Our 1U network switch has two power bays side by side at the rear, and telecom sites must be able to change a failed unit while the switch runs.
We need a plug-in 550 W DC power supply for these bays, 20,000 a year. "Right" means seen from the unit's output end.

1. Input: -40 to -75 V DC through a keyed plug-in cord that also carries earth and leaves straight toward the aisle. Output: 12 V at 45 A and 3.3 V at 3 A.
2. The bay is 78.8 x 40.8 mm clear, with its upper right corner cut off at 45 degrees by 5 mm. A unit held upside down must not go in.
3. Measured toward the aisle from the front rim of the seated output connector, the right wall has a catch edge at 307.5 mm and ends at 311 mm. The catch window is 10 mm long and spans 2 to 14 mm above the bay floor. Beyond the wall's end the unit may stand out 30 mm, and 2 mm past the bay on the right.
4. The host's socket takes six power contacts at 6.35 mm pitch, 15 A each, and 24 signal contacts in four rows at 2.54 mm. It has two 4.6 mm guide posts 64.4 mm apart. The case must be earthed first, then power makes, then signals. The enable contact makes last, at least 1.5 mm after the other signals.
5. One hand changes the unit without tools. The release takes 5 to 20 N. A pull of 150 N, locked or free, must do no damage.
6. The unit cools itself at full load in a room of 0 to 45 °C. Air enters from the aisle, leaves at the output end and warms by at most 20 K.
7. Mass: at most 1.3 kg.
8. Insulation from input to output and case: 1,500 V DC.
9. Target price: 90 US dollars at this volume.

---

**1. What the load and the bay ask**

The output is 12 x 45 + 3.3 x 3 = 550 W. I plan on 90% efficiency, so the heat is 550 / 0.9 - 550 = 61 W. The feed then carries 611 / 40 = 15.3 A at -40 V, and I size its contacts and wires for 16.5 A. For a rise of 15 K in air at 45 °C, the flow must be 61 / (1.11 x 1005 x 15) = 0.0036 m³/s, or 3.6 l/s. The mechanical load case is the 150 N pull, through the handle and also against the locked latch.

**2. A fan as tall as the case sets the layout**

One standard 40 mm fan, 28 mm deep, moves 24 CFM (11.3 l/s) in free air, three times the need. The case is 40 mm high and has 38 mm inside its sheet, so floor and cover are both cut out 41 mm wide round the fan. Two smaller fans would fit under the sheet, but cost two motors. At the output end the connector reaches 16.9 mm up and leaves only 23 mm, so the fan goes in the aisle panel.

The feed enters there too. Filter, bridge, transformer with the rectifiers beside it, choke and connector then follow one another down the board, in the order the air meets them. The two heat sinks stand lengthwise in the fan's stream, with 4 mm between fins. The air leaves through 11 slots above the connector, about 880 mm², at 3.6 l/s / 880 mm² = 4.1 m/s.

**3. A case that spends little mass and no width**

The case is two pressings of 1 mm galvanised steel. The base is a U-channel with walls 31.6 mm high. The cover's skirts step in behind these walls with 0.1 mm of play, so the outside stays flush at 78 mm. Sheet of 1.5 mm would add about 0.25 kg to a unit of 1.17 kg and break the 1.3 kg limit. An aluminium extrusion is lighter, but every window and both ends would need machining. The price aim rules that out.

The cover's 5.3 mm chamfer clears the bay's cut corner. Upside down, the base's corner meets it instead and stops the unit. Thin-head M3 screws sit flush in the walls and bite in drawn collars, which give 2.1 mm of thread in 1 mm sheet.

**4. Lock, release and pull with one hand**

A captive screw is not a one-thumb release. A pivoted lever needs a pin and a spring as well. I use one strip of hardened 420 stainless, 0.9 mm thick, riveted inside the right wall. Two ramped teeth stand 3 mm out of the case, and a green cap on the tail takes the thumb.

- Release: a strip 9.6 mm wide all along would need 6 x 200,000 x 0.583 x 3 / (39² x (3 x 57 - 39)) = 10.5 N. The taper to 5 mm brings this to about 9 N.
- Weakest section in release, across the rivet hole nearest the teeth: about 11 N with the strip against its stop, 11 x 59 / 0.945 = 690 MPa, and about 1.6 times that, 1,100, at the hole's edge. Hardened 420 yields at about 1,350.
- Locked pull, at the neck, with the bay's wall 0.8 mm off: 150 x 3.4 / 0.675 = 760 MPa in bending, and 33 in compression.

The end panel's edge stops the strip after the teeth have sunk below the wall's face.

The handle is 6 mm stainless rod with legs 47 mm apart, one on each side of the fan, and 20.5 mm of finger room. Its bending stress is 150 x 47 / 4 / 21.2 = 83 MPa. The end panel is 1.5 mm thick. Two tabs and a foot carry the pull into the case through four M3 screws.

**5. Earth first, enable last**

Five sets of phosphor bronze fingers, three on top and one on each side, stand 1.15 mm proud. The widest gap in the bay is 0.8 mm, so they always press. They touch the bay about 50 mm before the unit seats.

In the connector the blade tips lie 1 mm behind the rim, the signal pins 2 mm and the enable ("kill") pin 4 mm. But the socket presses the blades at their knees, 3 mm behind the rim. On removal the kill pin still breaks first. Guide pockets flare to 6.5 mm and gather the posts despite the play in the bay.

Each blade is a pair of 0.5 x 6.2 mm leaves: 15 A / 6.2 mm² = 2.4 A/mm². The contacts are gold-plated brass. A high-conductivity copper alloy would keep its spring force better when warm, but the price aim decides for brass.

**6. Power parts and insulation**

The transformer has 5 : 2 + 2 turns. At -40 V each half gives 16 V, so 12 V needs a duty of 75% before losses. With 6 : 2 + 2 turns it would be 90%, which leaves too little. At -75 V a blocked rectifier sees 2 x 30 = 60 V. I choose 150 V types because of ringing.

Four bridge transistors (4 W each) and four rectifiers (3 W each) are screwed to the sinks over insulating pads. The board stands 3 mm above the floor, with a 0.25 mm polycarbonate liner under its power parts.

The feed inlet is a bought keyed connector with an earth pin 2.5 mm longer than the others. Its wires carry 16.5 / 4 = 4.1 A/mm². A steel hood guards its top and right side.

**7. Making 20,000 a year**

- Base, cover, end panel, hood: progressive dies; one thickness each, reliefs at the folds, drawn collars where screws need thread.
- Latch: formed soft, then hardened; inside radii of 1.4 mm.
- Shield springs and blades: multi-slide. Signal pins: blanked flat from 0.64 mm strip.
- Connector housing and tail guide: moulded in glass-filled PBT; the housing has 0.6° of draft and one slide for the mouth.
- Thumb cap: moulded over the latch.
- Handle: bent rod, tapped ends. Heat sinks: extruded, sawn, drilled and tapped.
- Liner, pads, labels: die-cut. Board: six layers, soldered.
- Bought: fan, inlet and its pins, wound parts, transistors, the board's small components, screws, standoffs, rivets, light pipes.

**8. Assembly**

1. Press blades and pins into the housing, then the tail guide onto the three long rows of tails.
2. Screw the transistors to the sinks. Fit connector, sinks, wound parts and crimped feed wires to the board, and solder.
3. Press seven standoffs into the base, rivet in the capped latch, clip in the side springs.
4. Lay the liner and screw down the board.
5. Fit earth stud, light pipes, hood, inlet, handle and fan to the panel. Screw its foot to the floor, click in the feed pins and plug in the fan.
6. Clip the top springs into the cover, lower it, fit the eight wall screws and the labels.
7. Test insulation and output on every unit.

**9. Check against the brief**

1. Input and output: to be tested, once the 3.3 V converter is designed; it isn't in the model yet. The turns ratio leaves room at -40 V. Cord: met; the inlet is keyed, has an earth pin and faces the aisle.
2. Bay: met. 78 x 40 mm, 40.1 over the labels, in 78.8 x 40.8; the springs flatten. The chamfer keys it.
3. Depth: met. Tooth backs at 307 mm, 0.5 mm short of the catch edge; the teeth, 8 mm long and 3 to 12.6 mm up, fit the window; the handle stands out 27 mm of the 30 allowed, the hood stands 1.5 mm past the case on the right, so at most 1.5 mm past the bay, where 2 are allowed.
4. Connector: pitches and the guide pockets' 64.4 mm spacing met. Earth first and enable last, by 2 mm: met. The blade tips lead the signal pins by 1 mm but turn inward, and the knees lie 1 mm behind the signal tips, so power before signals is not shown. The knees must move forward, or the signal and kill pins get shorter, to suit the contacts in the host's socket. Current at 15 A a blade: to be tested.
5. No tools: met. One-hand release: about 9 N by estimate, to be tested. Pull: rod and latch strip hold by calculation; the rivets and the end panel's flexing are to be tested.
6. Cooling: air runs from aisle to output end, met. The 20 K limit needs at least 2.7 l/s; the flow through the full unit and the sinks' temperature are to be tested.
7. Mass: 1.17 kg by estimate, to be weighed.
8. Insulation: to be tested on every unit.
9. Price: not costed; the parts list must be priced against the 90 dollars before release. Pressed steel, the one-piece latch, brass contacts and a single fan serve it.

Trade-offs I accept, and two points that stay open:
- The power blades are all one length, so return does not lead +12 V.
- Open: a surge on the feed can lift the input above 100 V. The bulk capacitors, not in the model yet, must be sized to absorb its charge, or a clamp added.
- Open: rectifier ringing is estimated at up to 138 V against 150, to be measured. That is too close for an estimate, so a snubber must be sized or a 200 V type chosen.
- Solid copper joints on the heavy pads are harder to solder.
- A round handle is plainer to grip than a shaped one.

design.py (build123d, millimetres) builds the pieces and their assembly, and ends with product, the parts list, where each made piece names the folder of its shop programs. Its other words: bodies: what moves as one, the first standing still; joins: how the copies of a body hold; joints: a tree, each at 0 in the pose drawn; stops: copies that meet at the end of a range; cables: drawn only; order: each copy with the way it comes from, and how far; show: about six seconds of the product at work; set: formed after fitting; part_of: the larger machine; limbs: a latch, tab or flap that bends as part of its piece; yearly: how many are made in a year; spec: the ratings, loads, sizes and flows of such a product; tools: tool points with their payload. Part 1 of 2:

FILE: design.py
"""Hot-swap 550 W supply, -48 V to 12 V and 3.3 V, for the rear bay of a 1U network switch.

x runs across the case, y from the output end to the input end, z up.
"""
from math import cos, radians, sin, sqrt, tan

from build123d import *


# Case
WIDTH, HEIGHT, LENGTH = 78, 40, 286
T, BEND_R = 1, 0.8
SIDE, BEND = WIDTH / 2, T + BEND_R
SEAM_Z, KEY = 31.6, 5.3  # top of the base's walls; the chamfer that keys the case in its bay
NEST = 0.1  # play between wall, skirt and panel tab
JOGGLE = 33  # degrees; steps the cover one thickness in, behind the walls
JOGGLE_RUN = (T + NEST) / tan(radians(JOGGLE))
RELIEF = 1
SKIRT_Z, SKIRT_CUT_Z = 22.5, 31
SKIRT_CUTS = [(0, 19), (226, 243)]  # room for the end tabs and the side springs
SKIRT_START = {1: 1.5, -1: 5.8}
FLAP_Z, FLAP_CORNER_X, FLAP_RELIEF_Y = 17.1, 32.3, 2.6
END_TAB_TOP, END_TAB_STEP, END_TAB_END, WALL_NOTCH_Y, TAB_GAP = 30.6, 5.5, 18, 7.6, 0.3
VENT_X, VENT_PITCH, VENT_W, VENT_R = -32.8, 6.15, 4.1, 1.4
VENTS_OVER, VENTS_SHORT = 9, 2  # slots that run over the bend, and slots that end under it
VENT_BOTTOM, VENT_TOP, VENT_BACK = 19.3, 37, 3.2
VENT_XS = [VENT_X + i * VENT_PITCH for i in range(VENTS_OVER + VENTS_SHORT)]
STEP_Y, STEP_RUN = 249.5, 4  # the pressed step before the fan
CREASE, CREASE_L = (18.5, 243), 16
SCREW_Z = 26.5
TAB_SCREW, SKIRT_SCREWS, PANEL_SCREW = (13, 20.2), [(100, SCREW_Z), (194, SCREW_Z)], (256, SCREW_Z)
WALL_SCREWS = [TAB_SCREW, *SKIRT_SCREWS, PANEL_SCREW]  # (y, z)
M3, M3_CORE, M3_CLEAR, TAP_ROOM, COLLAR_H = 3, 2.5, 3.4, 1.5, 1.1
SUNK_HEAD, SUNK_HEAD_H, SUNK_HOLE, CASE_SCREW_L, PANEL_SCREW_L = 5.5, 0.8, 4.2, 4, 5
WALL_HOLES = [(16.6, 9.1, 3.2), (88.3, 12, 2.6), (88.3, 18, 2.6), (189, 12, 2.6), (189, 18, 2.6), (265.8, 24, 2.6)]  # y, z, d
WALL_SLIT_Y, WALL_SLIT_Z = 270, 27.5
LABELS = {"rating": (-2.6, 175, 53, 78, 0.5), "part": (-3.4, 102.4, 66, 59, 3)}  # x, y, width, length, corner
LABEL_T = 0.1

# Shield springs
SPRING_T, SPRING_R, SPRING_CROWN_R = 0.05, 0.2, 7
SPRING_W, SPRING_SPAN, SPRING_EDGE, SPRING_CROWN, SPRING_SLIT = 14.6, 8, 0.05, 1.7, 0.4  # the shoulders sit on the web between the slots
SPRING_SPINE, SPRING_HOOK = 1.3, 0.7
SPRING_Y, SPRING_Z = 235, 21.5
SPRING_XS = [-2.2 + i * 20.7 for i in (-1, 0, 1)]
SPRING_SLOT_L, SPRING_SLOT_W, SPRING_SLOT_PITCH = 15.4, 1.5, 9.4

# Fan: the 40 mm standard, holes on a 32 square
FAN, FAN_L, FAN_HOLES, FAN_BORE, FAN_HUB, FAN_FLANGE = 40, 28, 32, 38, 20, 3
FAN_X, FAN_GAP, FAN_HOLE, FAN_CLEAR = -12.3, 0.5, 3.5, 4.5
FAN_CUT_W, FAN_CUT_Y = FAN + 2 * FAN_GAP, LENGTH - FAN_L - FAN_GAP
FAN_SCREWS = [(FAN_X + i * FAN_HOLES / 2, HEIGHT / 2 + j * FAN_HOLES / 2) for i in (-1, 1) for j in (-1, 1)]

# End panel and what it carries
PANEL_T, PANEL_R, PANEL_COLLAR_H = 1.5, 1.2, 1.3
FACE = LENGTH + PANEL_T
PANEL_MARGIN, PANEL_TAB_Z, PANEL_TAB_END = 0.2, {1: (17.5, 30.5), -1: (22.5, 35.5)}, 251
PANEL_FOOT_X, PANEL_FOOT_END = (9.5, 29.5), 276
FLOOR_SCREWS = [(14.5, 280), (24.5, 280)]
GRILLE_AF, GRILLE_PITCH = 4, 5.5
HANDLE_D, HANDLE_R, HANDLE_REACH, HANDLE_XS, HANDLE_Z, HANDLE_TAP = 6, 9, 26.5, (-35.1, 11.9), 18, 9
HANDLE_SCREW, HANDLE_CORE, HANDLE_CLEAR = 2.5, 2.05, 2.9  # M2.5: its head fits between wall and fan
EARTH, EARTH_D, LUG_T, LUG_UP, LUG_L = (12.8, 28.5), 4, 0.8, 7.8, 9  # M4 stud inside the panel, and the earth wire's ring lug
LAMP_XS, LAMP_Z, PIPE_D, PIPE_L = (12.5, 18, 23.5), 7.6, 3, 11.5
INLET, POLES = (25.5, 22.5), [(3.2, -2.2), (0, 2.2), (-3.2, -2.2)]  # return, earth, -48 V; the cord leaves straight to the rear
INLET_W, INLET_H, INLET_DEEP, INLET_FLOOR, INLET_BACK, FLANGE_TOP, FLANGE_DEEP = 18, 13, 15, 1, 12, 11, 8.5
INLET_SCREWS, SOCKET_R, WINDOW_R = [(INLET[0] + i * 4.5, 30) for i in (-1, 1)], 3.3, 2.9
CONTACT_D, LANCE, FEED_TIP, EARTH_TIP, BARREL_D, BARREL_L = 2.4, 0.4, 9, 11.5, 3.8, 10  # size 12 pins; earth makes first
HOOD_X, HOOD_Z, HOOD_DEEP, HOOD_WING_Z = (16, 40.5), (15.5, 35.5), 10, 22  # a guard for the inlet; the module stops where its connector seats

# Latch: its y is measured from the root where it bends
LATCH_T, LATCH_R, LATCH_W, LATCH_Z, LATCH_ROOT, LATCH_HEEL = 0.9, 1.4, 9.6, 7.8, 244, -22
LATCH_NECK = LATCH_W - 2 * (LATCH_T + LATCH_R)
TOOTH_Y, TOOTH_TOE, TOOTH_LAND, TOOTH_OUT = (31, 39), 1.5, 0.8, 3  # the ramp's toe lies inside the wall
TOOTH_TOP = LATCH_T + T + TOOTH_OUT
TAIL_Y, TAIL_ANGLE, TAIL_L, TAIL_HOLES, TAIL_HOLE_D = 47.5, 10, 13, (6, 10), 2
LATCH_SWING = 5.5  # the strip bends in a curve, and is taken to turn about its root
LATCH_WINDOW_Y, LATCH_WINDOW_Z = 269, 13.2
LATCH_STOP_X = SIDE - T - LATCH_T - (FACE - LATCH_ROOT) * tan(radians(LATCH_SWING))
RIVET_YS, RIVET_D, RIVET_HOLE, RIVET_HEAD = (227.5, 241.5), 2.5, 2.6, 3.8
CAP_START, CAP_L, CAP_W, CAP_T = 2.5, 14, 9.6, 3.4

# Main board
STANDOFF_D, BOARD_Z, BOARD_T = 4.2, 4, 1.6
DECK = BOARD_Z + BOARD_T
BOARD_SIDE, BOARD_FRONT = 35.5, -13.5
BOARD_OUTLINE = [(-BOARD_SIDE, BOARD_FRONT), (BOARD_SIDE, BOARD_FRONT), (BOARD_SIDE, 246), (32.5, 246), (32.5, 274.5),
                 (9, 274.5), (9, 256.5), (-BOARD_SIDE, 256.5)]
MOUNT_X, MOUNT_HOLE, WASHER_T = 31.2, 3.2, 0.5
MOUNTS = [*[(-MOUNT_X, y) for y in (6, 118, 227)], *[(MOUNT_X, y) for y in (6, 122, 192)], (28, 254)]  # six
LINER_T, LINER_SIDE, LINER_FRONT, LINER_END, LINER_HOLE = 0.25, 37, 0.8, 257.3, 5
FEED_PADS, FEED_DRILL, FAN_PLUG = [(14.5, 227), (14.5, 251.5)], 3.75, (16, 261.5)  # return, -48 V

# Power stage
SINK_X, SINK_YS, SINK_L, SINK_H, SINK_WEB = -17, (192, 84), 56, 31, 5  # primary, rectifier
FIN_T, FIN_PITCH, FIN_L, FINS, FINS_OVER = 1.5, 5.5, 11, 6, 2
SINK_FEET, SINK_TAP = (-13, 13), 8
SINK_SCREWS = [(SINK_X - SINK_WEB / 2, y + dy) for y in SINK_YS for dy in SINK_FEET]
PAD_T, PAD_L, PAD_Z = 0.3, 54, (2.5, 22)
FET_YS = [(i - 1.5) * 13 for i in range(4)]
FET_HOLE_Z, FET_TAB, FET_LEAD_X, FET_LEAD_PITCH, FET_DRILL, BUSH_T = 16.5, 1.3, 2.7, 2.54, 1.1, 1  # TO-220
FETS = [(SINK_X + PAD_T, y + dy) for y in SINK_YS for dy in FET_YS]
TRANSFORMER, TRANSFORMER_SIZE, CHOKE, CHOKE_SIZE = (13, 97), (35, 34, 28), (20, 61), (28, 22, 22)
TRANSFORMER_PINS = [(x, -14) for x in (-12, -8, -2, 2, 8, 12)] + [(x, 14) for x in (-12, -8, -2, 2)]
CHOKE_PINS = [(x, y) for y in (7, -7) for x in (-6, 0, 6)]
FILTER, FILTER_SIZE, FILTER_PINS = (-1.5, 237), (15, 25, 27), [(x, y) for y in (-6, 6) for x in (5, -5)]
COILS = [(TRANSFORMER, TRANSFORMER_PINS), (CHOKE, CHOKE_PINS), (FILTER, FILTER_PINS)]
COIL_PIN, COIL_DRILL, LEAD_END = 2, 2.3, -3

# Output connector: blade header, 6 power contacts at 6.35 and 4 x 6 square posts at 2.54; its z is measured from the board
PLUG_X, DRAFT = -2, 0.6
SHROUD_W, SHROUD_FRONT, SHROUD_BACK, SHROUD_TOP, LIP_Z = 72, -24, -10.2, 11.3, -3.2
BODY_W, BODY_BACK, FOOT_BACK, FOOT_H = 58, 0.7, -0.2, 3.9
MOUTH_W, MOUTH_Z, MOUTH_BACK, CHAMBER_FRONT, CHAMBER_H, CHAMBER_W = 58.8, (-2.3, 10.3), -15.7, -13.7, 9.8, 3.6
POCKET_X, POCKET_Z, POCKET_R, POCKET_LEAD, POCKET_BACK = 32.2, 6.5, 2.5, 0.8, -12.5
POCKET_NOTCH, FLAP_ROOM = 0.8, 0.6  # a notch through each pocket's end; the step under the cover's folded end
PEGS, PEG_D, PEG_RIBS, PEG_HOLE = [(i * 31, -5) for i in (-1, 1)], 2.5, 2.7, 2.49  # four ribs crush in the hole
PEG_L = 4  # the pegs find the board before the tails
BLADE_PITCH, PIN_PITCH, PIN_DRILL = 6.35, 2.54, 1.2
PIN, PIN_POINT, PIN_LEAD = 0.64, 0.3, 0.7  # the 0.025 inch square post, and its point
PIN_BARB, PIN_SHOULDER, PIN_SHOULDER_L, PIN_CORNER = 0.1, 0.3, 1, 0.6
GUIDE_T, GUIDE_EDGE, GUIDE_HOLE, GUIDE_FUNNEL = 1.6, 1.4, 0.6, 0.4  # the plate that holds the three long rows of tails on their grid
BLADE_XS = [7.7 + (i - 2.5) * BLADE_PITCH for i in range(6)]
PIN_X, PIN_CHAMBER_W = -20, 15.8
PIN_XS = [PIN_X + (i - 2.5) * PIN_PITCH for i in range(6)]
PIN_ZS = [0.7 + i * PIN_PITCH for i in range(4)]
BLADE_TAIL_YS, PIN_TAIL_YS = [[first + i * PIN_PITCH for i in range(4)] for first in (-10.6, -6.4)]
PIN_TIP, KILL_TIP = -22, -20  # the kill pin makes last
BLADE_T, BLADE_R, BLADE_GAP, BLADE_TAIL_W = 0.5, 0.4, 1.8, 0.8  # the gap runs from middle to middle of the two leaves
BLADE_TAILS = [(i * BLADE_GAP / 2, y) for i in (-1, 1) for y in BLADE_TAIL_YS]
BLADE_TIP, BLADE_KNEE, BLADE_SPLAY, BLADE_Z = -23, -21, -16.5, (0.9, 7.1)
BLADE_BULGE, BLADE_NOSE = 0.25, 0.15  # the socket presses each leaf at its knee; the noses stay apart
BLADE_BODY_Y, BLADE_BODY_Z, BLADE_BRIDGE_Y = (-13.5, -1.5), (0.3, 8.1), (-11, -3)
BARB_Y, BARB = (-15.4, -14.3), 0.2
BARBS = [[(BARB_Y[0], z), (BARB_Y[1], z + way * BARB), (BARB_Y[1], z)] for z, way in zip(BLADE_Z, (-1, 1))]
TOP_VENT_W, TOP_VENT_Y, REAR_VENT_W, REAR_VENT_Y = 1.1, (-12, -6.4), 1.8, -4.4

# Centre lines of the bent sections
TOP, WALL, INNER, END = HEIGHT - T / 2, SIDE - T / 2, SIDE - 1.5 * T - NEST, LENGTH + PANEL_T / 2
KEY_LINE = SIDE + HEIGHT - KEY - T / sqrt(2)  # x + z along the chamfer
KNEE_Z = KEY_LINE - WALL - (BEND - T / 2) * (tan(radians(22.5)) + tan(radians(JOGGLE / 2)))
NOSE_X = WALL + (KEY_LINE - WALL - KNEE_Z) / (1 + 1 / tan(radians(JOGGLE)))
BASE_LINE = [(-WALL, SEAM_Z), (-WALL, T / 2), (WALL, T / 2), (WALL, SEAM_Z)]
COVER_LINE = [(-INNER, SKIRT_Z), (-INNER, KNEE_Z - JOGGLE_RUN), (-WALL, KNEE_Z), (-WALL, TOP), (KEY_LINE - TOP, TOP),
              (NOSE_X, KEY_LINE - NOSE_X), (INNER, KNEE_Z - JOGGLE_RUN), (INNER, SKIRT_Z)]
FLAP_LINE = [(VENT_BACK, TOP), (T / 2, TOP), (T / 2, FLAP_Z)]
END_TAB_LINE = [(SIDE - 3, T / 2), (WALL, T / 2), (WALL, END_TAB_STEP), (INNER, END_TAB_STEP + JOGGLE_RUN), (INNER, END_TAB_END)]
STEP_LINE = [(STEP_Y - 2, TOP), (STEP_Y, TOP), (STEP_Y + STEP_RUN, TOP - T), (FAN_CUT_Y, TOP - T)]
PANEL_TAB_X, PANEL_FOOT_Z = INNER - T / 2 - NEST - PANEL_T / 2, T + PANEL_T / 2
PANEL_TAB_LINE = [(PANEL_TAB_X - 3, END), (PANEL_TAB_X, END), (PANEL_TAB_X, PANEL_TAB_END)]
PANEL_FOOT_LINE = [(END, PANEL_FOOT_Z + 3), (END, PANEL_FOOT_Z), (PANEL_FOOT_END, PANEL_FOOT_Z)]
HOOD_TOP_LINE = [(T / 2, HOOD_Z[0]), (T / 2, HOOD_Z[1] - T / 2), (HOOD_DEEP, HOOD_Z[1] - T / 2)]
HOOD_WING_LINE = [(HOOD_X[0], T / 2), (HOOD_X[1] - T / 2, T / 2), (HOOD_X[1] - T / 2, HOOD_DEEP)]
LATCH_LINE = [(LATCH_HEEL, LATCH_T / 2), (TAIL_Y, LATCH_T / 2),
              (TAIL_Y + TAIL_L * cos(radians(TAIL_ANGLE)), LATCH_T / 2 - TAIL_L * sin(radians(TAIL_ANGLE)))]
TOOTH_LINE = [(0, LATCH_T / 2), ((LATCH_W - LATCH_T) / 2, LATCH_T / 2), ((LATCH_W - LATCH_T) / 2, TOOTH_TOP)]
UNDER = -T - SPRING_T / 2
SPRING_LINE = [(SPRING_SPINE - SPRING_SPAN / 2, UNDER), (-SPRING_SPAN / 2, UNDER), (-SPRING_SPAN / 2, SPRING_EDGE), (0, SPRING_CROWN),
               (SPRING_SPAN / 2, SPRING_EDGE), (SPRING_SPAN / 2, UNDER), (SPRING_SPAN / 2 - SPRING_HOOK, UNDER)]
SPRING_RADII = [SPRING_R, SPRING_R, SPRING_CROWN_R, SPRING_R, SPRING_R]
BRIDGE_Z = BLADE_BODY_Z[1] + BLADE_R + BLADE_T / 2
BLADE_LINE = [(-BLADE_GAP / 2, BLADE_BODY_Z[0]), (-BLADE_GAP / 2, BRIDGE_Z), (BLADE_GAP / 2, BRIDGE_Z), (BLADE_GAP / 2, BLADE_BODY_Z[0])]
LEAF_LINE = [(BLADE_GAP / 2 + out, y) for out, y in ((0, BLADE_BODY_Y[0]), (0, BLADE_SPLAY), (BLADE_BULGE, BLADE_KNEE), (-BLADE_NOSE, BLADE_TIP))]

# Outlines that are drawn on a bent face
LEFT_EDGE, LEFT_RELIEF_X, LEFT_TAB_TOP = -SIDE + 0.2, -SIDE + BEND + T / 2, HEIGHT - BEND - RELIEF
FLAP_OUTLINE = [(-SIDE + BEND, FLAP_Z), (SIDE - BEND, FLAP_Z), (SIDE - BEND, END_TAB_TOP + 2.7), (FLAP_CORNER_X, HEIGHT - BEND),
                (FLAP_CORNER_X, HEIGHT), (LEFT_EDGE, HEIGHT), (LEFT_EDGE, HEIGHT - BEND), (LEFT_RELIEF_X, HEIGHT - BEND),
                (LEFT_RELIEF_X, LEFT_TAB_TOP), (-SIDE + BEND, LEFT_TAB_TOP)]
PANEL_TOP = HEIGHT - PANEL_MARGIN
PANEL_OUTLINE = [(-SIDE, PANEL_MARGIN), (LATCH_STOP_X, PANEL_MARGIN), (LATCH_STOP_X, LATCH_WINDOW_Z), (SIDE, LATCH_WINDOW_Z),
                 (SIDE, PANEL_TOP - KEY), (SIDE - KEY, PANEL_TOP), (-SIDE, PANEL_TOP)]
PANEL_NOTCH_X, PANEL_NOTCH_Z = PANEL_TAB_X - PANEL_R - PANEL_T, PANEL_FOOT_Z + PANEL_R + PANEL_T
GRILLE = [(FAN_X + (i + j / 2) * GRILLE_PITCH, HEIGHT / 2 + j * GRILLE_PITCH * sqrt(3) / 2)
          for i in range(-3, 4) for j in range(-3, 4) if abs(i + j) < 4]
INLET_HOLES = [(x, z, M3_CLEAR) for x, z in INLET_SCREWS]
PANEL_HOLES = [*INLET_HOLES, *[(x, z, FAN_CLEAR) for x, z in FAN_SCREWS], *[(x, HANDLE_Z, HANDLE_CLEAR) for x in HANDLE_XS],
               *[(x, LAMP_Z, PIPE_D) for x in LAMP_XS], (*EARTH, EARTH_D)]
HOOD_RELIEF, ROOF_END = BEND + T / 2, HOOD_X[1] - T - TAB_GAP
WING_OUTLINE = [(0, HOOD_Z[0]), (BEND + 1, HOOD_Z[0]), (HOOD_DEEP, HOOD_WING_Z), (HOOD_DEEP, HOOD_Z[1]), (HOOD_RELIEF, HOOD_Z[1]),
                (HOOD_RELIEF, HOOD_Z[1] - HOOD_RELIEF), (0, HOOD_Z[1] - HOOD_RELIEF)]
LATCH_HALF = [(LATCH_W / 2, LATCH_HEEL), (LATCH_W / 2, 10), (LATCH_NECK / 2, TOOTH_Y[0] - 2), (LATCH_NECK / 2, TOOTH_Y[1] + RELIEF),
              (LATCH_W / 2, TOOTH_Y[1] + RELIEF), (LATCH_W / 2, TAIL_Y + 1), (LATCH_NECK / 2, TAIL_Y + 2), (LATCH_NECK / 2, TAIL_Y + TAIL_L)]  # wide again at the stop
TOOTH_OUTLINE = [(TOOTH_Y[0], 0), (TOOTH_Y[1], 0), (TOOTH_Y[1], TOOTH_TOP), (TOOTH_Y[1] - TOOTH_LAND, TOOTH_TOP), (TOOTH_Y[0], TOOTH_TOE)]
CAP_ON_LATCH = Pos(0, TAIL_Y, LATCH_T / 2) * Rot(-TAIL_ANGLE, 0, 0)
UP, DOWN = (Align.CENTER, Align.CENTER, Align.MIN), (Align.CENTER, Align.CENTER, Align.MAX)


def across(y):
    """The x-z plane at y; it extrudes toward -y."""
    return Plane.XZ.offset(-y)


def strip(line, thickness=T, radius=BEND_R):
    """The section of a bent sheet, from its centre line and its inside radius or radii."""
    radii = radius if isinstance(radius, list) else [radius] * (len(line) - 2)
    with BuildSketch() as section:
        with BuildLine():
            FilletPolyline(line, radius=[r + thickness / 2 for r in radii])
        trace(line_width=thickness)
    return section.sketch


def between(u0, u1, v0, v1):
    """A rectangle from its four sides."""
    return Pos((u0 + u1) / 2, (v0 + v1) / 2) * Sketch([Face.make_rect(abs(u1 - u0), abs(v1 - v0))])


def keyed(radius):
    """The rounded triangle round the inlet's three poles, which keys its plug."""
    with BuildSketch() as outline:
        Polygon(POLES, align=None)
        offset(amount=radius)
    return outline.sketch


def collar(thickness=T, height=COLLAR_H):
    """A drawn collar, tapped M3, that stands on z = 0."""
    with BuildPart() as part:
        Cylinder((M3 + thickness) / 2, height, align=UP)
        Hole(M3 / 2)
    return part.part


def on_walls(x, places, sides=(1, -1)):
    """Places (y, z) on the faces at +x and -x, with z pointing out of the case."""
    return [Pos(side * x, y, z) * Rot(0, side * 90, 0) for side in sides for y, z in places]


def on_panel(places, y, outward=True):
    """Places (x, z) on a face of the end panel."""
    return [Pos(x, y, z) * Rot(-90 if outward else 90, 0, 0) for x, z in places]


FLIP = Rot(180, 0, 0)

def make_base():
    with BuildPart() as base:
        with BuildSketch(across(LENGTH)):
            add(strip(BASE_LINE))
        extrude(amount=LENGTH)
        with BuildSketch(Plane.YZ):  # both walls: notch for the cover's end tab, slots for a shield spring
            add(between(0, WALL_NOTCH_Y, FLAP_Z - TAB_GAP, HEIGHT))
            with Locations((SPRING_Y, SPRING_Z)), GridLocations(SPRING_SLOT_PITCH, 0, 2, 1):
                Rectangle(SPRING_SLOT_W, SPRING_SLOT_L)
        extrude(amount=SIDE, both=True, mode=Mode.SUBTRACT)
        with BuildSketch(Plane.YZ.offset(SIDE - BEND)):  # right wall: latch window, slit and small holes
            add(between(LATCH_WINDOW_Y, LENGTH, 0, LATCH_WINDOW_Z))
            add(between(WALL_SLIT_Y - RELIEF / 2, WALL_SLIT_Y + RELIEF / 2, WALL_SLIT_Z, HEIGHT))
            for y, z, d in WALL_HOLES:
                with Locations((y, z)):
                    Circle(d / 2)
        extrude(amount=BEND, mode=Mode.SUBTRACT)
        with BuildSketch():  # floor: room for the fan, holes for the standoffs
            add(between(FAN_X - FAN_CUT_W / 2, FAN_X + FAN_CUT_W / 2, FAN_CUT_Y, LENGTH))
            with Locations(MOUNTS):
                Circle(STANDOFF_D / 2)
        extrude(amount=T, mode=Mode.SUBTRACT)
        with Locations(*on_walls(SIDE, WALL_SCREWS), *[Pos(x, y) * FLIP for x, y in FLOOR_SCREWS]):
            CounterSinkHole(SUNK_HOLE / 2, SUNK_HEAD / 2, T, 90)
        with Locations(on_walls(SIDE, [(y, LATCH_Z) for y in RIVET_YS], [1])):
            CounterSinkHole(RIVET_HOLE / 2, RIVET_HEAD / 2, T, 90)
    return base.part


def end_tab(top):
    """The tab that returns from the cover's end along a wall, and steps in behind it."""
    with BuildPart() as tab:
        with BuildSketch(Plane.XY.offset(FLAP_Z)):
            add(strip(END_TAB_LINE))
        extrude(amount=top - FLAP_Z)
        with BuildSketch(Plane.YZ):
            add(between(SKIRT_START[-1] - RELIEF, END_TAB_END, END_TAB_TOP, HEIGHT))
        extrude(amount=SIDE, mode=Mode.SUBTRACT)
    return tab.part


def make_cover():
    with BuildPart() as cover:
        with BuildSketch(across(LENGTH)):
            add(strip(COVER_LINE))
        extrude(amount=LENGTH - SKIRT_START[1])
        with BuildSketch(Plane.YZ):
            for y0, y1 in SKIRT_CUTS:
                add(between(y0, y1, 0, SKIRT_CUT_Z))
        extrude(amount=SIDE, both=True, mode=Mode.SUBTRACT)
        with BuildSketch():  # room for the folded end, the fan and the step
            add(between(-SIDE, FLAP_CORNER_X + RELIEF, 0, FLAP_RELIEF_Y))
            add(between(-SIDE, LEFT_RELIEF_X, 0, SKIRT_START[-1]))
            add(between(FAN_X - FAN_CUT_W / 2, FAN_X + FAN_CUT_W / 2, STEP_LINE[0][0], LENGTH))
        extrude(amount=HEIGHT, mode=Mode.SUBTRACT)
        with BuildSketch(Plane.YZ.offset(FAN_X)):
            add(strip(STEP_LINE))
        extrude(amount=FAN_CUT_W / 2 - RELIEF, both=True)

        with BuildPart():  # the folded end
            with BuildSketch(Plane.YZ):
                add(strip([(SKIRT_START[-1] - RELIEF, TOP), *FLAP_LINE[1:]]))
            extrude(amount=SIDE, both=True)
            with BuildSketch(Plane.XZ):
                Polygon(FLAP_OUTLINE, align=None)
            extrude(amount=-END_TAB_END, mode=Mode.INTERSECT)
        add(end_tab(END_TAB_TOP))
        add(mirror(end_tab(LEFT_TAB_TOP), Plane.YZ, mode=Mode.PRIVATE))
        with BuildSketch(Plane.XZ):  # outlet slots
            for i, x in enumerate(VENT_XS):
                top = HEIGHT + VENT_W if i < VENTS_OVER else VENT_TOP
                with Locations((x, (VENT_BOTTOM + top) / 2)):
                    SlotOverall(top - VENT_BOTTOM, VENT_W, rotation=90)
        extrude(amount=-BEND, mode=Mode.SUBTRACT)
        with BuildSketch(Plane.XY.offset(HEIGHT)):
            with Locations([(x, 0) for x in VENT_XS[:VENTS_OVER]]):
                RectangleRounded(VENT_W, 2 * VENT_BACK, VENT_R)
            with Locations([(x, SPRING_Y) for x in SPRING_XS]), GridLocations(0, SPRING_SLOT_PITCH, 1, 2):
                Rectangle(SPRING_SLOT_L, SPRING_SLOT_W)
        extrude(amount=-T, mode=Mode.SUBTRACT)
        with Locations((*CREASE, HEIGHT)):
            Box(CREASE_L, RELIEF, 0.2, align=DOWN, mode=Mode.SUBTRACT)

        with Locations([at * FLIP for at in on_walls(INNER - T / 2, [TAB_SCREW, *SKIRT_SCREWS])]):
            add(collar())
        with Locations(on_walls(INNER + T / 2, [TAB_SCREW, *SKIRT_SCREWS])):
            Cylinder(M3 / 2, T, align=DOWN, mode=Mode.SUBTRACT)
        with Locations(on_walls(INNER + T / 2, [PANEL_SCREW])):
            Cylinder(M3_CLEAR / 2, T, align=DOWN, mode=Mode.SUBTRACT)
    return cover.part


def make_end_panel():
    x0, x1 = PANEL_FOOT_X
    with BuildPart() as panel:
        with BuildSketch(across(FACE)):
            Polygon(PANEL_OUTLINE, align=None)
            for side, (z0, z1) in PANEL_TAB_Z.items():
                add(between(side * PANEL_NOTCH_X, side * SIDE, z0 - PANEL_T, z1 + PANEL_T), mode=Mode.SUBTRACT)
            add(between(x0 - PANEL_T, x1 + PANEL_T, 0, PANEL_NOTCH_Z), mode=Mode.SUBTRACT)
            with Locations(GRILLE):
                RegularPolygon(GRILLE_AF / 2, 6, major_radius=False, rotation=30, mode=Mode.SUBTRACT)
            with Locations(INLET):
                add(keyed(WINDOW_R), mode=Mode.SUBTRACT)
            for x, z, d in PANEL_HOLES:
                with Locations((x, z)):
                    Circle(d / 2, mode=Mode.SUBTRACT)
        extrude(amount=PANEL_T)
        for side, (z0, z1) in PANEL_TAB_Z.items():
            with BuildSketch(Plane.XY.offset(z0)):
                add(strip([(side * x, y) for x, y in PANEL_TAB_LINE], PANEL_T, PANEL_R))
            extrude(amount=z1 - z0, dir=(0, 0, 1))
        with BuildSketch(Plane.YZ.offset(x0)):
            add(strip(PANEL_FOOT_LINE, PANEL_T, PANEL_R))
        extrude(amount=x1 - x0)
        tapped = [at * FLIP for at in on_walls(PANEL_TAB_X - PANEL_T / 2, [PANEL_SCREW])] + [Pos(x, y, T + PANEL_T) for x, y in FLOOR_SCREWS]
        with Locations(tapped):
            Cylinder(M3 / 2, PANEL_T, align=DOWN, mode=Mode.SUBTRACT)
            add(collar(PANEL_T, PANEL_COLLAR_H))
    return panel.part


def make_terminal_hood():
    x0, x1 = HOOD_X
    with BuildPart() as hood:
        with BuildSketch(Plane.XY.offset(HOOD_Z[0])):
            add(strip(HOOD_WING_LINE))
        extrude(amount=HOOD_Z[1] - HOOD_Z[0])
        with BuildSketch(Plane.YZ):
            Polygon(WING_OUTLINE, align=None)
        extrude(amount=x1, mode=Mode.INTERSECT)
        with BuildSketch(Plane.YZ.offset(x0)):
            add(strip(HOOD_TOP_LINE))
        extrude(amount=x1 - HOOD_RELIEF - x0)
        with BuildSketch(Plane.XY.offset(HOOD_Z[1])):  # the roof closes up to the wing
            add(between(x0, ROOF_END, HOOD_RELIEF, HOOD_DEEP))
        extrude(amount=-T)
        with BuildSketch(across(T)):
            with Locations(INLET):
                add(keyed(WINDOW_R))
            with Locations(INLET_SCREWS):
                Circle(M3_CLEAR / 2)
        extrude(amount=T, mode=Mode.SUBTRACT)
    return hood.part


def make_latch():
    with BuildPart() as latch:
        with BuildSketch(Plane.YZ):
            add(strip(LATCH_LINE, LATCH_T, LATCH_R))
        extrude(amount=LATCH_W / 2, both=True)
        with BuildSketch():
            Polygon(LATCH_HALF + [(-x, y) for x, y in reversed(LATCH_HALF)], align=None)
        extrude(amount=TAIL_L, both=True, mode=Mode.INTERSECT)
        with BuildPart():  # two teeth: a ramp toward the bay, a square back
            with BuildSketch(across(TOOTH_Y[1])):
                add(strip([(-x, z) for x, z in TOOTH_LINE[:0:-1]] + TOOTH_LINE[1:], LATCH_T, LATCH_R))
            extrude(amount=TOOTH_Y[1] - TOOTH_Y[0])
            with BuildSketch(Plane.YZ):
                Polygon(TOOTH_OUTLINE, align=None)
            extrude(amount=LATCH_W, both=True, mode=Mode.INTERSECT)
        with Locations([(0, y - LATCH_ROOT) for y in RIVET_YS]):
            Hole(RIVET_HOLE / 2)
        with Locations([CAP_ON_LATCH * Pos(0, y) for y in TAIL_HOLES]):  # the cap keys through these
            Cylinder(TAIL_HOLE_D / 2, 2 * LATCH_T, mode=Mode.SUBTRACT)
    return latch.part


def make_thumb_cap():
    with BuildPart() as cap:
        with BuildSketch():
            with Locations((0, CAP_START + CAP_L / 2)):
                RectangleRounded(CAP_W, CAP_L, 1.5)
        extrude(amount=CAP_T / 2, both=True, taper=2)
        fillet(cap.edges().group_by(Axis.Z)[0] + cap.edges().group_by(Axis.Z)[-1], 0.5)
        with BuildSketch(Plane.XY.offset(CAP_T / 2)):  # grip ribs
            with Locations((0, CAP_START + CAP_L - 5)), GridLocations(0, 2.4, 1, 3):
                Rectangle(CAP_W - 3, 1.2)
        extrude(amount=0.4, taper=20)
        add(CAP_ON_LATCH.inverse() * make_latch(), mode=Mode.SUBTRACT)
    return cap.part


def make_shield_spring():
    with BuildPart() as spring:
        with BuildSketch(Plane.YZ):
            add(strip(SPRING_LINE, SPRING_T, SPRING_RADII))
        extrude(amount=SPRING_W / 2, both=True)
        with BuildSketch(Plane.YZ):  # two slits part three fingers, which the spine joins
            add(between(-SPRING_SPAN, SPRING_SPAN, -T / 2, 2 * SPRING_CROWN))
            add(between(0, SPRING_SPAN, -2 * T, 0))
        slit = extrude(amount=SPRING_SLIT / 2, both=True, mode=Mode.PRIVATE)
        with GridLocations((SPRING_W + SPRING_SLIT) / 3, 0, 2, 1):
            add(slit, mode=Mode.SUBTRACT)
    return spring.part


def make_handle():
    span, reach = HANDLE_XS[1] - HANDLE_XS[0], HANDLE_REACH - HANDLE_D / 2
    with BuildPart() as handle:
        with BuildLine():
            FilletPolyline((0, 0), (0, reach), (span, reach), (span, 0), radius=HANDLE_R)
        with BuildSketch(Plane.XZ):
            Circle(HANDLE_D / 2)
        sweep()
        with Locations(on_panel([(0, 0), (span, 0)], 0)):
            Cylinder(HANDLE_SCREW / 2, HANDLE_TAP, align=UP, mode=Mode.SUBTRACT)
            Cylinder(HANDLE_CORE / 2, HANDLE_TAP + TAP_ROOM, align=UP, mode=Mode.SUBTRACT)
    return handle.part


def housing_mouth():
    """The room that the host's socket enters, with the guide pockets and the holes for the contacts."""
    front = SHROUD_FRONT - 0.1
    with BuildPart() as mouth:
        with BuildSketch(across(front)):
            add(between(-MOUTH_W / 2, MOUTH_W / 2, *MOUTH_Z))
        extrude(amount=front - MOUTH_BACK, taper=DRAFT)
        with BuildSketch(across(MOUTH_BACK)):  # ribs on its floor
            with Locations([(x, MOUTH_Z[0]) for x in PIN_XS + [x + i * BLADE_PITCH / 4 for x in BLADE_XS for i in (-1, 1)]]):
                Rectangle(0.9, 1.2)
        extrude(amount=MOUTH_BACK - front, taper=DRAFT, mode=Mode.SUBTRACT)
        for side in (-1, 1):  # guide pockets with their lead-in
            for radius, depth, taper in (POCKET_R + POCKET_LEAD, 2 * POCKET_LEAD, 30), (POCKET_R, POCKET_BACK - front, DRAFT):
                with BuildSketch(across(front)):
                    with Locations((side * (POCKET_X - 1.5), POCKET_Z)):
                        SlotCenterToCenter(3, 2 * radius)
                extrude(amount=-depth, taper=taper)
        with BuildSketch(across(front)):
            with Locations((0, POCKET_Z)):
                Rectangle(SHROUD_W, POCKET_NOTCH)
        extrude(amount=-POCKET_NOTCH)
        with BuildSketch(across(MOUTH_BACK)):
            with Locations([(x, z) for x in PIN_XS for z in PIN_ZS]):
                Rectangle(PIN, PIN)
            with Locations([(x, sum(BLADE_Z) / 2) for x in BLADE_XS]):
                Rectangle(BLADE_GAP + BLADE_T, BLADE_Z[1] - BLADE_Z[0])
        extrude(amount=MOUTH_BACK - CHAMBER_FRONT - 0.3)
    return mouth.part


def housing_chambers():
    """The rooms for the contacts' tails and the corings, all open toward the board."""
    with BuildPart() as chambers:
        with BuildSketch():
            for x, w in [(PIN_X, PIN_CHAMBER_W), *[(x, CHAMBER_W) for x in BLADE_XS]]:
                add(between(x - w / 2, x + w / 2, CHAMBER_FRONT, BODY_BACK + 1))
        extrude(amount=CHAMBER_H, taper=DRAFT)
        with BuildSketch(Plane.XY.offset(LIP_Z)):
            with Locations([(side * (SHROUD_W + MOUTH_W) / 4, (SHROUD_FRONT + CHAMBER_FRONT) / 2) for side in (-1, 1)]):
                Rectangle(3.4, 7)
        extrude(amount=5, taper=DRAFT)
    return chambers.part

def make_output_housing():
    with BuildPart() as housing:
        for width, front, back, height in ((SHROUD_W, SHROUD_FRONT, SHROUD_BACK, SHROUD_TOP), (BODY_W, MOUTH_BACK, BODY_BACK, SHROUD_TOP),
                                           (SHROUD_W, MOUTH_BACK, FOOT_BACK, FOOT_H), (SHROUD_W, SHROUD_FRONT, CHAMBER_FRONT, LIP_Z)):
            with BuildSketch():  # shroud, body, feet, and the lip that hangs before the board's edge
                add(between(-width / 2, width / 2, front, back))
            extrude(amount=height, taper=DRAFT)
        with BuildSketch():
            with Locations(PEGS):
                Circle(PEG_D / 2)
        extrude(amount=-PEG_L)
        chamfer(housing.edges().group_by(Axis.Z)[0], 0.6)
        with BuildSketch():
            with Locations(PEGS), PolarLocations(PEG_RIBS / 2 - 0.3, 4):
                Circle(0.3)
        extrude(amount=-BOARD_T)
        add(housing_mouth(), mode=Mode.SUBTRACT)
        add(housing_chambers(), mode=Mode.SUBTRACT)
        with BuildSketch(Plane.XY.offset(SHROUD_TOP)):  # vents over the blades, and the window over the pins
            for x in BLADE_XS:
                add(between(x - TOP_VENT_W / 2, x + TOP_VENT_W / 2, *TOP_VENT_Y))
                add(between(x - REAR_VENT_W / 2, x + REAR_VENT_W / 2, REAR_VENT_Y, BODY_BACK + 1))
            add(between(PIN_X - PIN_CHAMBER_W / 2 + 0.2, PIN_X + PIN_CHAMBER_W / 2 - 0.2, REAR_VENT_Y, BODY_BACK + 1))
        extrude(amount=CHAMBER_H - SHROUD_TOP, taper=1, mode=Mode.SUBTRACT)
        with BuildSketch(Plane.XY.offset(SHROUD_TOP)):
            add(between(-SHROUD_W / 2, SHROUD_W / 2, -FLAP_ROOM, BODY_BACK + 1))
        extrude(amount=-FLAP_ROOM, mode=Mode.SUBTRACT)
    return housing.part


def make_power_blade():
    with BuildPart() as blade:
        with BuildSketch(Plane.YZ.offset(BLADE_GAP / 2)):
            add(between(*BLADE_BODY_Y, *BLADE_BODY_Z))
            for y in BLADE_TAIL_YS:
                add(between(y - BLADE_TAIL_W / 2, y + BLADE_TAIL_W / 2, LEAD_END, BLADE_BODY_Z[0]))
            for barb in BARBS:
                Polygon(barb, align=None)
        extrude(amount=BLADE_T / 2, both=True)
        with BuildSketch(Plane.XY.offset(BLADE_Z[0])):
            add(strip(LEAF_LINE, BLADE_T, BLADE_R))
        extrude(amount=BLADE_Z[1] - BLADE_Z[0])
        mirror(about=Plane.YZ)
        with BuildSketch(across(BLADE_BRIDGE_Y[1])):
            add(strip(BLADE_LINE, BLADE_T, BLADE_R))
        extrude(amount=BLADE_BRIDGE_Y[1] - BLADE_BRIDGE_Y[0])
    return blade.part


def pin_outline(row, tip):
    """Point, barbs, the shoulder that seats on the housing, corner and pointed tail, as (y, z)."""
    y, z, h = PIN_TAIL_YS[row], PIN_ZS[row], PIN / 2
    seat = CHAMBER_FRONT + z * tan(radians(DRAFT))
    post = [(tip, PIN_POINT / 2), (tip + PIN_LEAD, h), (BARB_Y[0], h), (BARB_Y[1], h + PIN_BARB), (BARB_Y[1], h), (seat, h),
            (seat, h + PIN_SHOULDER), (seat + PIN_SHOULDER_L, h + PIN_SHOULDER), (seat + PIN_SHOULDER_L, h)]
    tail = [(-h, LEAD_END + PIN_LEAD), (-PIN_POINT / 2, LEAD_END), (PIN_POINT / 2, LEAD_END), (h, LEAD_END + PIN_LEAD)]
    return [*[(u, z - v) for u, v in post], (y - h, z - h), *[(y + u, v) for u, v in tail],
            (y + h, z + h - PIN_CORNER), (y + h - PIN_CORNER, z + h), *[(u, z + v) for u, v in reversed(post)]]


def make_signal_pin(row, tip=PIN_TIP):
    with BuildPart() as pin:
        with BuildSketch():
            Polygon(pin_outline(row, tip), align=None)
        extrude(amount=PIN / 2, both=True)
        with BuildSketch(Plane.XZ):  # the point's other two faces
            Polygon((tip, PIN_POINT / 2), (tip + PIN_LEAD, PIN / 2), (tip, PIN / 2), align=None)
            mirror(about=Plane.XZ)
        extrude(amount=SHROUD_TOP, both=True, mode=Mode.SUBTRACT)
    return pin.part


def make_tail_guide():
    tails = [(x, y) for x in PIN_XS for y in PIN_TAIL_YS[1:]]
    with BuildPart() as guide:
        with BuildSketch():
            add(between(PIN_XS[0] - GUIDE_EDGE, PIN_XS[-1] + GUIDE_EDGE, PIN_TAIL_YS[1] - GUIDE_EDGE, PIN_TAIL_YS[-1] + GUIDE_EDGE))
        extrude(amount=GUIDE_T, taper=1)
        with Locations(tails):
            Box(GUIDE_HOLE, GUIDE_HOLE, GUIDE_T, align=UP, mode=Mode.SUBTRACT)
        with BuildSketch(Plane.XY.offset(GUIDE_T)):
            with Locations(tails):
                Rectangle(GUIDE_HOLE + 2 * GUIDE_FUNNEL, GUIDE_HOLE + 2 * GUIDE_FUNNEL)
        extrude(amount=-GUIDE_FUNNEL, taper=45, mode=Mode.SUBTRACT)
    return guide.part


def make_main_board():
    holes = {MOUNT_HOLE: MOUNTS + SINK_SCREWS, FEED_DRILL: FEED_PADS, PEG_HOLE: [(PLUG_X + x, y) for x, y in PEGS],
             PIN_DRILL: [(PLUG_X + x, y) for x in PIN_XS for y in PIN_TAIL_YS] + [(PLUG_X + x + dx, y) for x in BLADE_XS for dx, y in BLADE_TAILS],
             COIL_DRILL: [(x + dx, y + dy) for (x, y), pins in COILS for dx, dy in pins]}
    with BuildPart() as board:
        with BuildSketch() as outline:
            Polygon(BOARD_OUTLINE, align=None)
            fillet(outline.vertices(), 1)
            for d, places in holes.items():
                with Locations(places):
                    Circle(d / 2, mode=Mode.SUBTRACT)
            with Locations([(x + FET_LEAD_X, y) for x, y in FETS]), GridLocations(0, FET_LEAD_PITCH, 1, 3):
                Circle(FET_DRILL / 2, mode=Mode.SUBTRACT)
        extrude(amount=BOARD_T)
    return board.part


def sink_section():
    """A web with fins behind it; the top ones also reach over the transistors."""
    with BuildSketch() as section:
        add(between(-SINK_WEB, 0, 0, SINK_H))
        for i in range(FINS):
            top = SINK_H - i * FIN_PITCH
            add(between(-SINK_WEB - FIN_L, FIN_L if i < FINS_OVER else 0, top - FIN_T, top))
        fillet([v for v in section.vertices() if v.Y > 0], 0.5)
    return section.sketch


def make_heat_sink():
    with BuildPart() as sink:
        with BuildSketch(Plane.XZ):
            add(sink_section())
        extrude(amount=SINK_L / 2, both=True)
        with Locations(on_walls(0, [(y, FET_HOLE_Z) for y in FET_YS], [1])):
            Hole(M3 / 2, SINK_WEB + 1)
        with Locations([Pos(-SINK_WEB / 2, y) * FLIP for y in SINK_FEET]):
            Cylinder(M3 / 2, SINK_TAP, align=DOWN, mode=Mode.SUBTRACT)
            Cylinder(M3_CORE / 2, SINK_TAP + TAP_ROOM, align=DOWN, mode=Mode.SUBTRACT)
    return sink.part


def make_thermal_pad():
    with BuildPart() as pad:
        with BuildSketch():
            add(between(*PAD_Z, -PAD_L / 2, PAD_L / 2))
            with Locations([(FET_HOLE_Z, y) for y in FET_YS]):
                Circle(MOUNT_HOLE / 2, mode=Mode.SUBTRACT)
        extrude(amount=PAD_T)
    return pad.part


def make_liner():
    with BuildPart() as liner:
        with BuildSketch():
            add(between(-LINER_SIDE, LINER_SIDE, LINER_FRONT, LINER_END))
            with Locations(MOUNTS):
                Circle(LINER_HOLE / 2, mode=Mode.SUBTRACT)
        extrude(amount=LINER_T)
    return liner.part


def make_label(kind):
    with BuildPart() as label:
        with BuildSketch():
            RectangleRounded(*LABELS[kind][2:])
        extrude(amount=LABEL_T)
    return label.part


# Bought parts

def make_fan_frame():
    with BuildPart() as frame:
        with Locations((0, 0, -FAN_L / 2)):
            Cone(FAN / 2 + 7, FAN / 2 + 2, FAN_L)
            Box(FAN, FAN - 4, FAN_L)
        with Locations((0, 0, -FAN_FLANGE), (0, 0, -FAN_L)):
            Box(FAN, FAN, FAN_FLANGE, align=UP)
        with BuildSketch():
            RectangleRounded(FAN, FAN, 1.5)
            Circle(FAN_BORE / 2, mode=Mode.SUBTRACT)
            with GridLocations(FAN_HOLES, FAN_HOLES, 2, 2):
                Circle(FAN_HOLE / 2, mode=Mode.SUBTRACT)
        extrude(amount=-FAN_L, mode=Mode.INTERSECT)
        with Locations((0, 0, -FAN_L)):  # motor, struts and bearing tube
            Cylinder(FAN_HUB / 2, 7, align=UP)
            Cylinder(3.5, 20, align=UP)
            with PolarLocations(0, 2, 45, 180):
                Box(FAN, 1.2, 5, align=UP)
    return frame.part


def make_fan_rotor():
    with BuildPart() as rotor:
        with Locations((0, 0, -11)):
            with PolarLocations(FAN_BORE / 2 - 5, 5):
                Box(12, 0.9, 17, rotation=(40, 0, 0))
            Cylinder(FAN_BORE / 2 - 0.6, 18, mode=Mode.INTERSECT)
            Cylinder(FAN_HUB / 2, 18)
        with Locations((0, 0, -8)):
            Cylinder(3.55, 12, align=DOWN, mode=Mode.SUBTRACT)
    return rotor.part


def make_feed_inlet():
    with BuildPart() as inlet:
        with BuildSketch(across(INLET_DEEP)):
            RectangleRounded(INLET_W, INLET_H, 1)
        extrude(amount=INLET_DEEP)
        with BuildSketch(across(FLANGE_DEEP)):
            add(between(-INLET_W / 2, INLET_W / 2, 0, FLANGE_TOP))
        extrude(amount=FLANGE_DEEP)
        with BuildSketch(Plane.YZ):  # the ramp that the plug's latch drops behind
            with Locations((INLET_DEEP, INLET_H / 2)):
                Polygon((-3.5, 0), (0, 0), (-3, 1.4), (-3.5, 1.4), align=None)
        extrude(amount=2, both=True)
        with BuildSketch(Plane.XZ):  # the boss that passes the panel and shrouds the crimps
            add(keyed(WINDOW_R - 0.15))
            with Locations(POLES):
                Circle(BARREL_D / 2 + 0.2, mode=Mode.SUBTRACT)
        extrude(amount=INLET_BACK)
        with BuildSketch(across(INLET_DEEP)):
            add(keyed(SOCKET_R))
        extrude(amount=INLET_DEEP - INLET_FLOOR, mode=Mode.SUBTRACT)
        with Locations(on_panel(POLES, 0)):
            Cylinder(CONTACT_D / 2 + 0.05, INLET_FLOOR, align=UP, mode=Mode.SUBTRACT)
        with Locations(on_panel([(x - INLET[0], z - INLET[1]) for x, z in INLET_SCREWS], 0)):
            Cylinder(1.15, FLANGE_DEEP - 0.7, align=UP, mode=Mode.SUBTRACT)
    return inlet.part


def make_transistor():
    with BuildPart() as fet:
        with BuildSketch(Plane.XZ):
            add(between(0, 4.5, 3.5, 12.7))
            add(between(0, FET_TAB, 3.5, FET_HOLE_Z + 2.8))
        extrude(amount=5, both=True)
        with Locations(on_walls(FET_TAB, [(0, FET_HOLE_Z)], [1])):
            Hole(1.85)
        with Locations((FET_LEAD_X, 0, LEAD_END)), GridLocations(0, FET_LEAD_PITCH, 1, 3):
            Box(0.5, 0.8, 3.5 - LEAD_END, align=UP)
    return fet.part


def make_transformer():
    width, length, height = TRANSFORMER_SIZE
    with BuildPart() as transformer:
        Box(width, length, 3, align=UP)
        Box(width, 24, height, align=UP)
        Cylinder(15, height - 4, align=UP)
        with Locations(TRANSFORMER_PINS):
            Cylinder(COIL_PIN / 2, -LEAD_END, align=DOWN)
    return transformer.part


def make_output_choke():
    with BuildPart() as choke:
        Box(*CHOKE_SIZE, align=UP)
        fillet(choke.edges().filter_by(Axis.Z), 3)
        with Locations(CHOKE_PINS):
            Cylinder(COIL_PIN / 2, -LEAD_END, align=DOWN)
    return choke.part


def make_filter_choke():
    width, length, height = FILTER_SIZE
    with BuildPart() as choke:
        Box(width, length - 6, 3, align=UP)
        with BuildSketch(Plane.YZ):
            with Locations((0, height - length / 2)):
                Circle(length / 2)
                Circle(3, mode=Mode.SUBTRACT)
        extrude(amount=width / 2 - 0.5, both=True)
        with Locations(FILTER_PINS):
            Cylinder(COIL_PIN / 2, -LEAD_END, align=DOWN)
    return choke.part


def turned(*profile):
    """A round part from its outline (radius, z)."""
    with BuildPart() as part:
        with BuildSketch(Plane.XZ):
            Polygon(*profile, align=None)
        revolve(axis=Axis.Z)
    return part.part


def ring(outside, bore, height):
    return turned((bore / 2, 0), (outside / 2, 0), (outside / 2, height), (bore / 2, height))


def recessed(body, top, span):
    """A screw with a cross recess in its head."""
    with BuildPart() as screw:
        add(body)
        for size in (span, span / 4), (span / 4, span):
            with BuildSketch(Plane.XY.offset(top)):
                Rectangle(*size)
            with BuildSketch(Plane.XY.offset(top - span / 2)):
                Rectangle(*[min(s, span / 3) for s in size])
            loft(mode=Mode.SUBTRACT)
    return screw.part


def make_pan_screw(d, length, head, height, point=0.4):
    body = turned((0, -length), (d / 2 - min(point, d / 3), -length), (d / 2, point - length), (d / 2, 0), (head / 2, 0),
                  (head / 2, 0.45 * height), (0.42 * head, 0.8 * height), (0.29 * head, height), (0, height))
    return recessed(body, height, 0.54 * head)


def make_sunk_screw(length):
    under = SUNK_HEAD_H
    return recessed(turned((0, -length), (M3 / 2, -length), (M3 / 2, -under), (SUNK_HEAD / 2 - under, -under), (SUNK_HEAD / 2, 0), (0, 0)), 0, 3)


def hex_socket(body, top):
    """A screw with a socket for a key of 2."""
    with BuildPart() as screw:
        add(body)
        with BuildSketch(Plane.XY.offset(top)):
            RegularPolygon(1, 6, major_radius=False)
        extrude(amount=-1.1, mode=Mode.SUBTRACT)
    return screw.part


def make_cap_screw():
    return hex_socket(turned((0, -8), (HANDLE_SCREW / 2, -8), (HANDLE_SCREW / 2, 0), (2.25, 0), (2.25, 2.5), (0, 2.5)), 2.5)


def make_earth_nut():
    with BuildPart() as nut:
        with BuildSketch():
            RegularPolygon(3.5, 6, major_radius=False)
            Circle(EARTH_D / 2, mode=Mode.SUBTRACT)
        extrude(amount=3.2)
    return nut.part


def make_button_screw():
    return hex_socket(turned((0, -8), (M3 / 2, -8), (M3 / 2, 0), (2.85, 0), (2.85, 0.25), (2.6, 0.65), (1.15, 1.65), (0, 1.65)), 1.65)


def make_earth_lug():
    with BuildPart() as lug:
        with BuildSketch():
            Circle(4)
            add(between(-2, 2, 0, LUG_UP))
            Circle(EARTH_D / 2 + 0.15, mode=Mode.SUBTRACT)
        extrude(amount=LUG_T)
        with Locations((0, LUG_UP)):
            Cylinder(2, LUG_L, align=UP)
    return lug.part


def make_contact(tip):
    """A pin with a crimp barrel; its lances catch in front of the inlet's floor."""
    r = CONTACT_D / 2
    return turned((0, -BARREL_L), (BARREL_D / 2, -BARREL_L), (BARREL_D / 2, 0), (r, 0), (r, INLET_FLOOR), (r + LANCE, INLET_FLOOR),
                  (r, INLET_FLOOR + 2), (r, tip - 1), (r / 2, tip), (0, tip))


def make_rivet():
    grip, sunk = T + LATCH_T, (RIVET_HEAD - RIVET_D) / 2
    return turned((0.9, 0), (RIVET_HEAD / 2, 0), (RIVET_D / 2, -sunk), (RIVET_D / 2, -grip), (2.1, -grip), (2.1, -grip - 0.5), (0.9, -grip - 0.5))


def make_bush():
    return turned((1.55, -FET_TAB), (1.8, -FET_TAB), (1.8, 0), (3, 0), (3, BUSH_T), (1.55, BUSH_T))


def make_light_pipe():
    return turned((0, -PIPE_L), (PIPE_D / 2 - 0.1, -PIPE_L), (PIPE_D / 2 - 0.1, -PANEL_T - 1), (PIPE_D / 2 + 0.05, -PANEL_T), (PIPE_D / 2 + 0.05, 0),
                  (1.9, 0), (1.6, 0.8), (0, 0.8))


PLUG_AT = Pos(PLUG_X, 0, DECK)
PIN_PLACES = [PLUG_AT * Plane.YZ.offset(x).location for x in PIN_XS]
LATCH_AT = Pos(SIDE - T - LATCH_T, LATCH_ROOT, LATCH_Z) * Rot(0, 90, 0)
FAN_AT = Pos(FAN_X, LENGTH, HEIGHT / 2) * Rot(-90, 0, 0)
SPRING_PLACES = [Pos(x, SPRING_Y, HEIGHT) for x in SPRING_XS] + on_walls(SIDE, [(SPRING_Y, SPRING_Z)])
INLET_AT = Pos(INLET[0], FACE + T, INLET[1])
POLE_PLACES = [INLET_AT * at for at in on_panel(POLES, 0)]
WIRE_ENDS = [list((at * Pos(0, 0, -BARREL_L)).position) for at in POLE_PLACES]
EARTH_AT = on_panel([EARTH], LENGTH, False)[0]

if __name__ == "__main__":
    spring, blade, sink, pad, fet = make_shield_spring(), make_power_blade(), make_heat_sink(), make_thermal_pad(), make_transistor()
    pins = [make_signal_pin(row) for row in range(4)]
    case_screw, panel_screw = make_sunk_screw(CASE_SCREW_L), make_sunk_screw(PANEL_SCREW_L)
    m3x6, m3x8, cap_screw = make_pan_screw(3, 6, 5.6, 2.4), make_pan_screw(3, 8, 5.6, 2.4), make_cap_screw()
    fan_screw, inlet_screw, button_screw = make_pan_screw(4.2, 9.5, 8, 3.5, 3.4), make_pan_screw(2.9, 9.5, 5.5, 2.4, 2.3), make_button_screw()
    standoff, washer = ring(STANDOFF_D, M3, BOARD_Z), ring(7, MOUNT_HOLE, WASHER_T)
    rivet, bush, pipe, contact = make_rivet(), make_bush(), make_light_pipe(), make_contact(FEED_TIP)
    fet_holes = [(y, DECK + FET_HOLE_Z) for x, y in FETS]
    assembly = Compound(children=[
        Location() * make_base(),  # Base-1
        Location() * make_cover(),  # Cover-1
        Location() * make_end_panel(),  # End panel-1
        *[at * case_screw for at in on_walls(SIDE, [TAB_SCREW, *SKIRT_SCREWS]) + [Pos(x, y) * FLIP for x, y in FLOOR_SCREWS]],  # Case screw
        *[at * panel_screw for at in on_walls(SIDE, [PANEL_SCREW])],  # Panel screw
        *[at * spring for at in SPRING_PLACES],  # Shield spring
        Pos(*LABELS["rating"][:2], HEIGHT) * make_label("rating"),  # Rating label-1
        Pos(*LABELS["part"][:2], HEIGHT) * make_label("part"),  # Part label-1
        LATCH_AT * make_latch(),  # Latch-1

        LATCH_AT * CAP_ON_LATCH * make_thumb_cap(),  # Thumb cap-1
        *[at * rivet for at in on_walls(SIDE, [(y, LATCH_Z) for y in RIVET_YS], [1])],  # Rivet
        Pos(HANDLE_XS[0], FACE, HANDLE_Z) * make_handle(),  # Handle-1
        *[at * cap_screw for at in on_panel([(x, HANDLE_Z) for x in HANDLE_XS], LENGTH, False)],  # Handle screw
        FAN_AT * make_fan_frame(),  # Fan frame-1
        FAN_AT * make_fan_rotor(),  # Fan rotor-1
        *[at * fan_screw for at in on_panel(FAN_SCREWS, FACE)],  # Fan screw
        Pos(0, FACE, 0) * make_terminal_hood(),  # Terminal hood-1
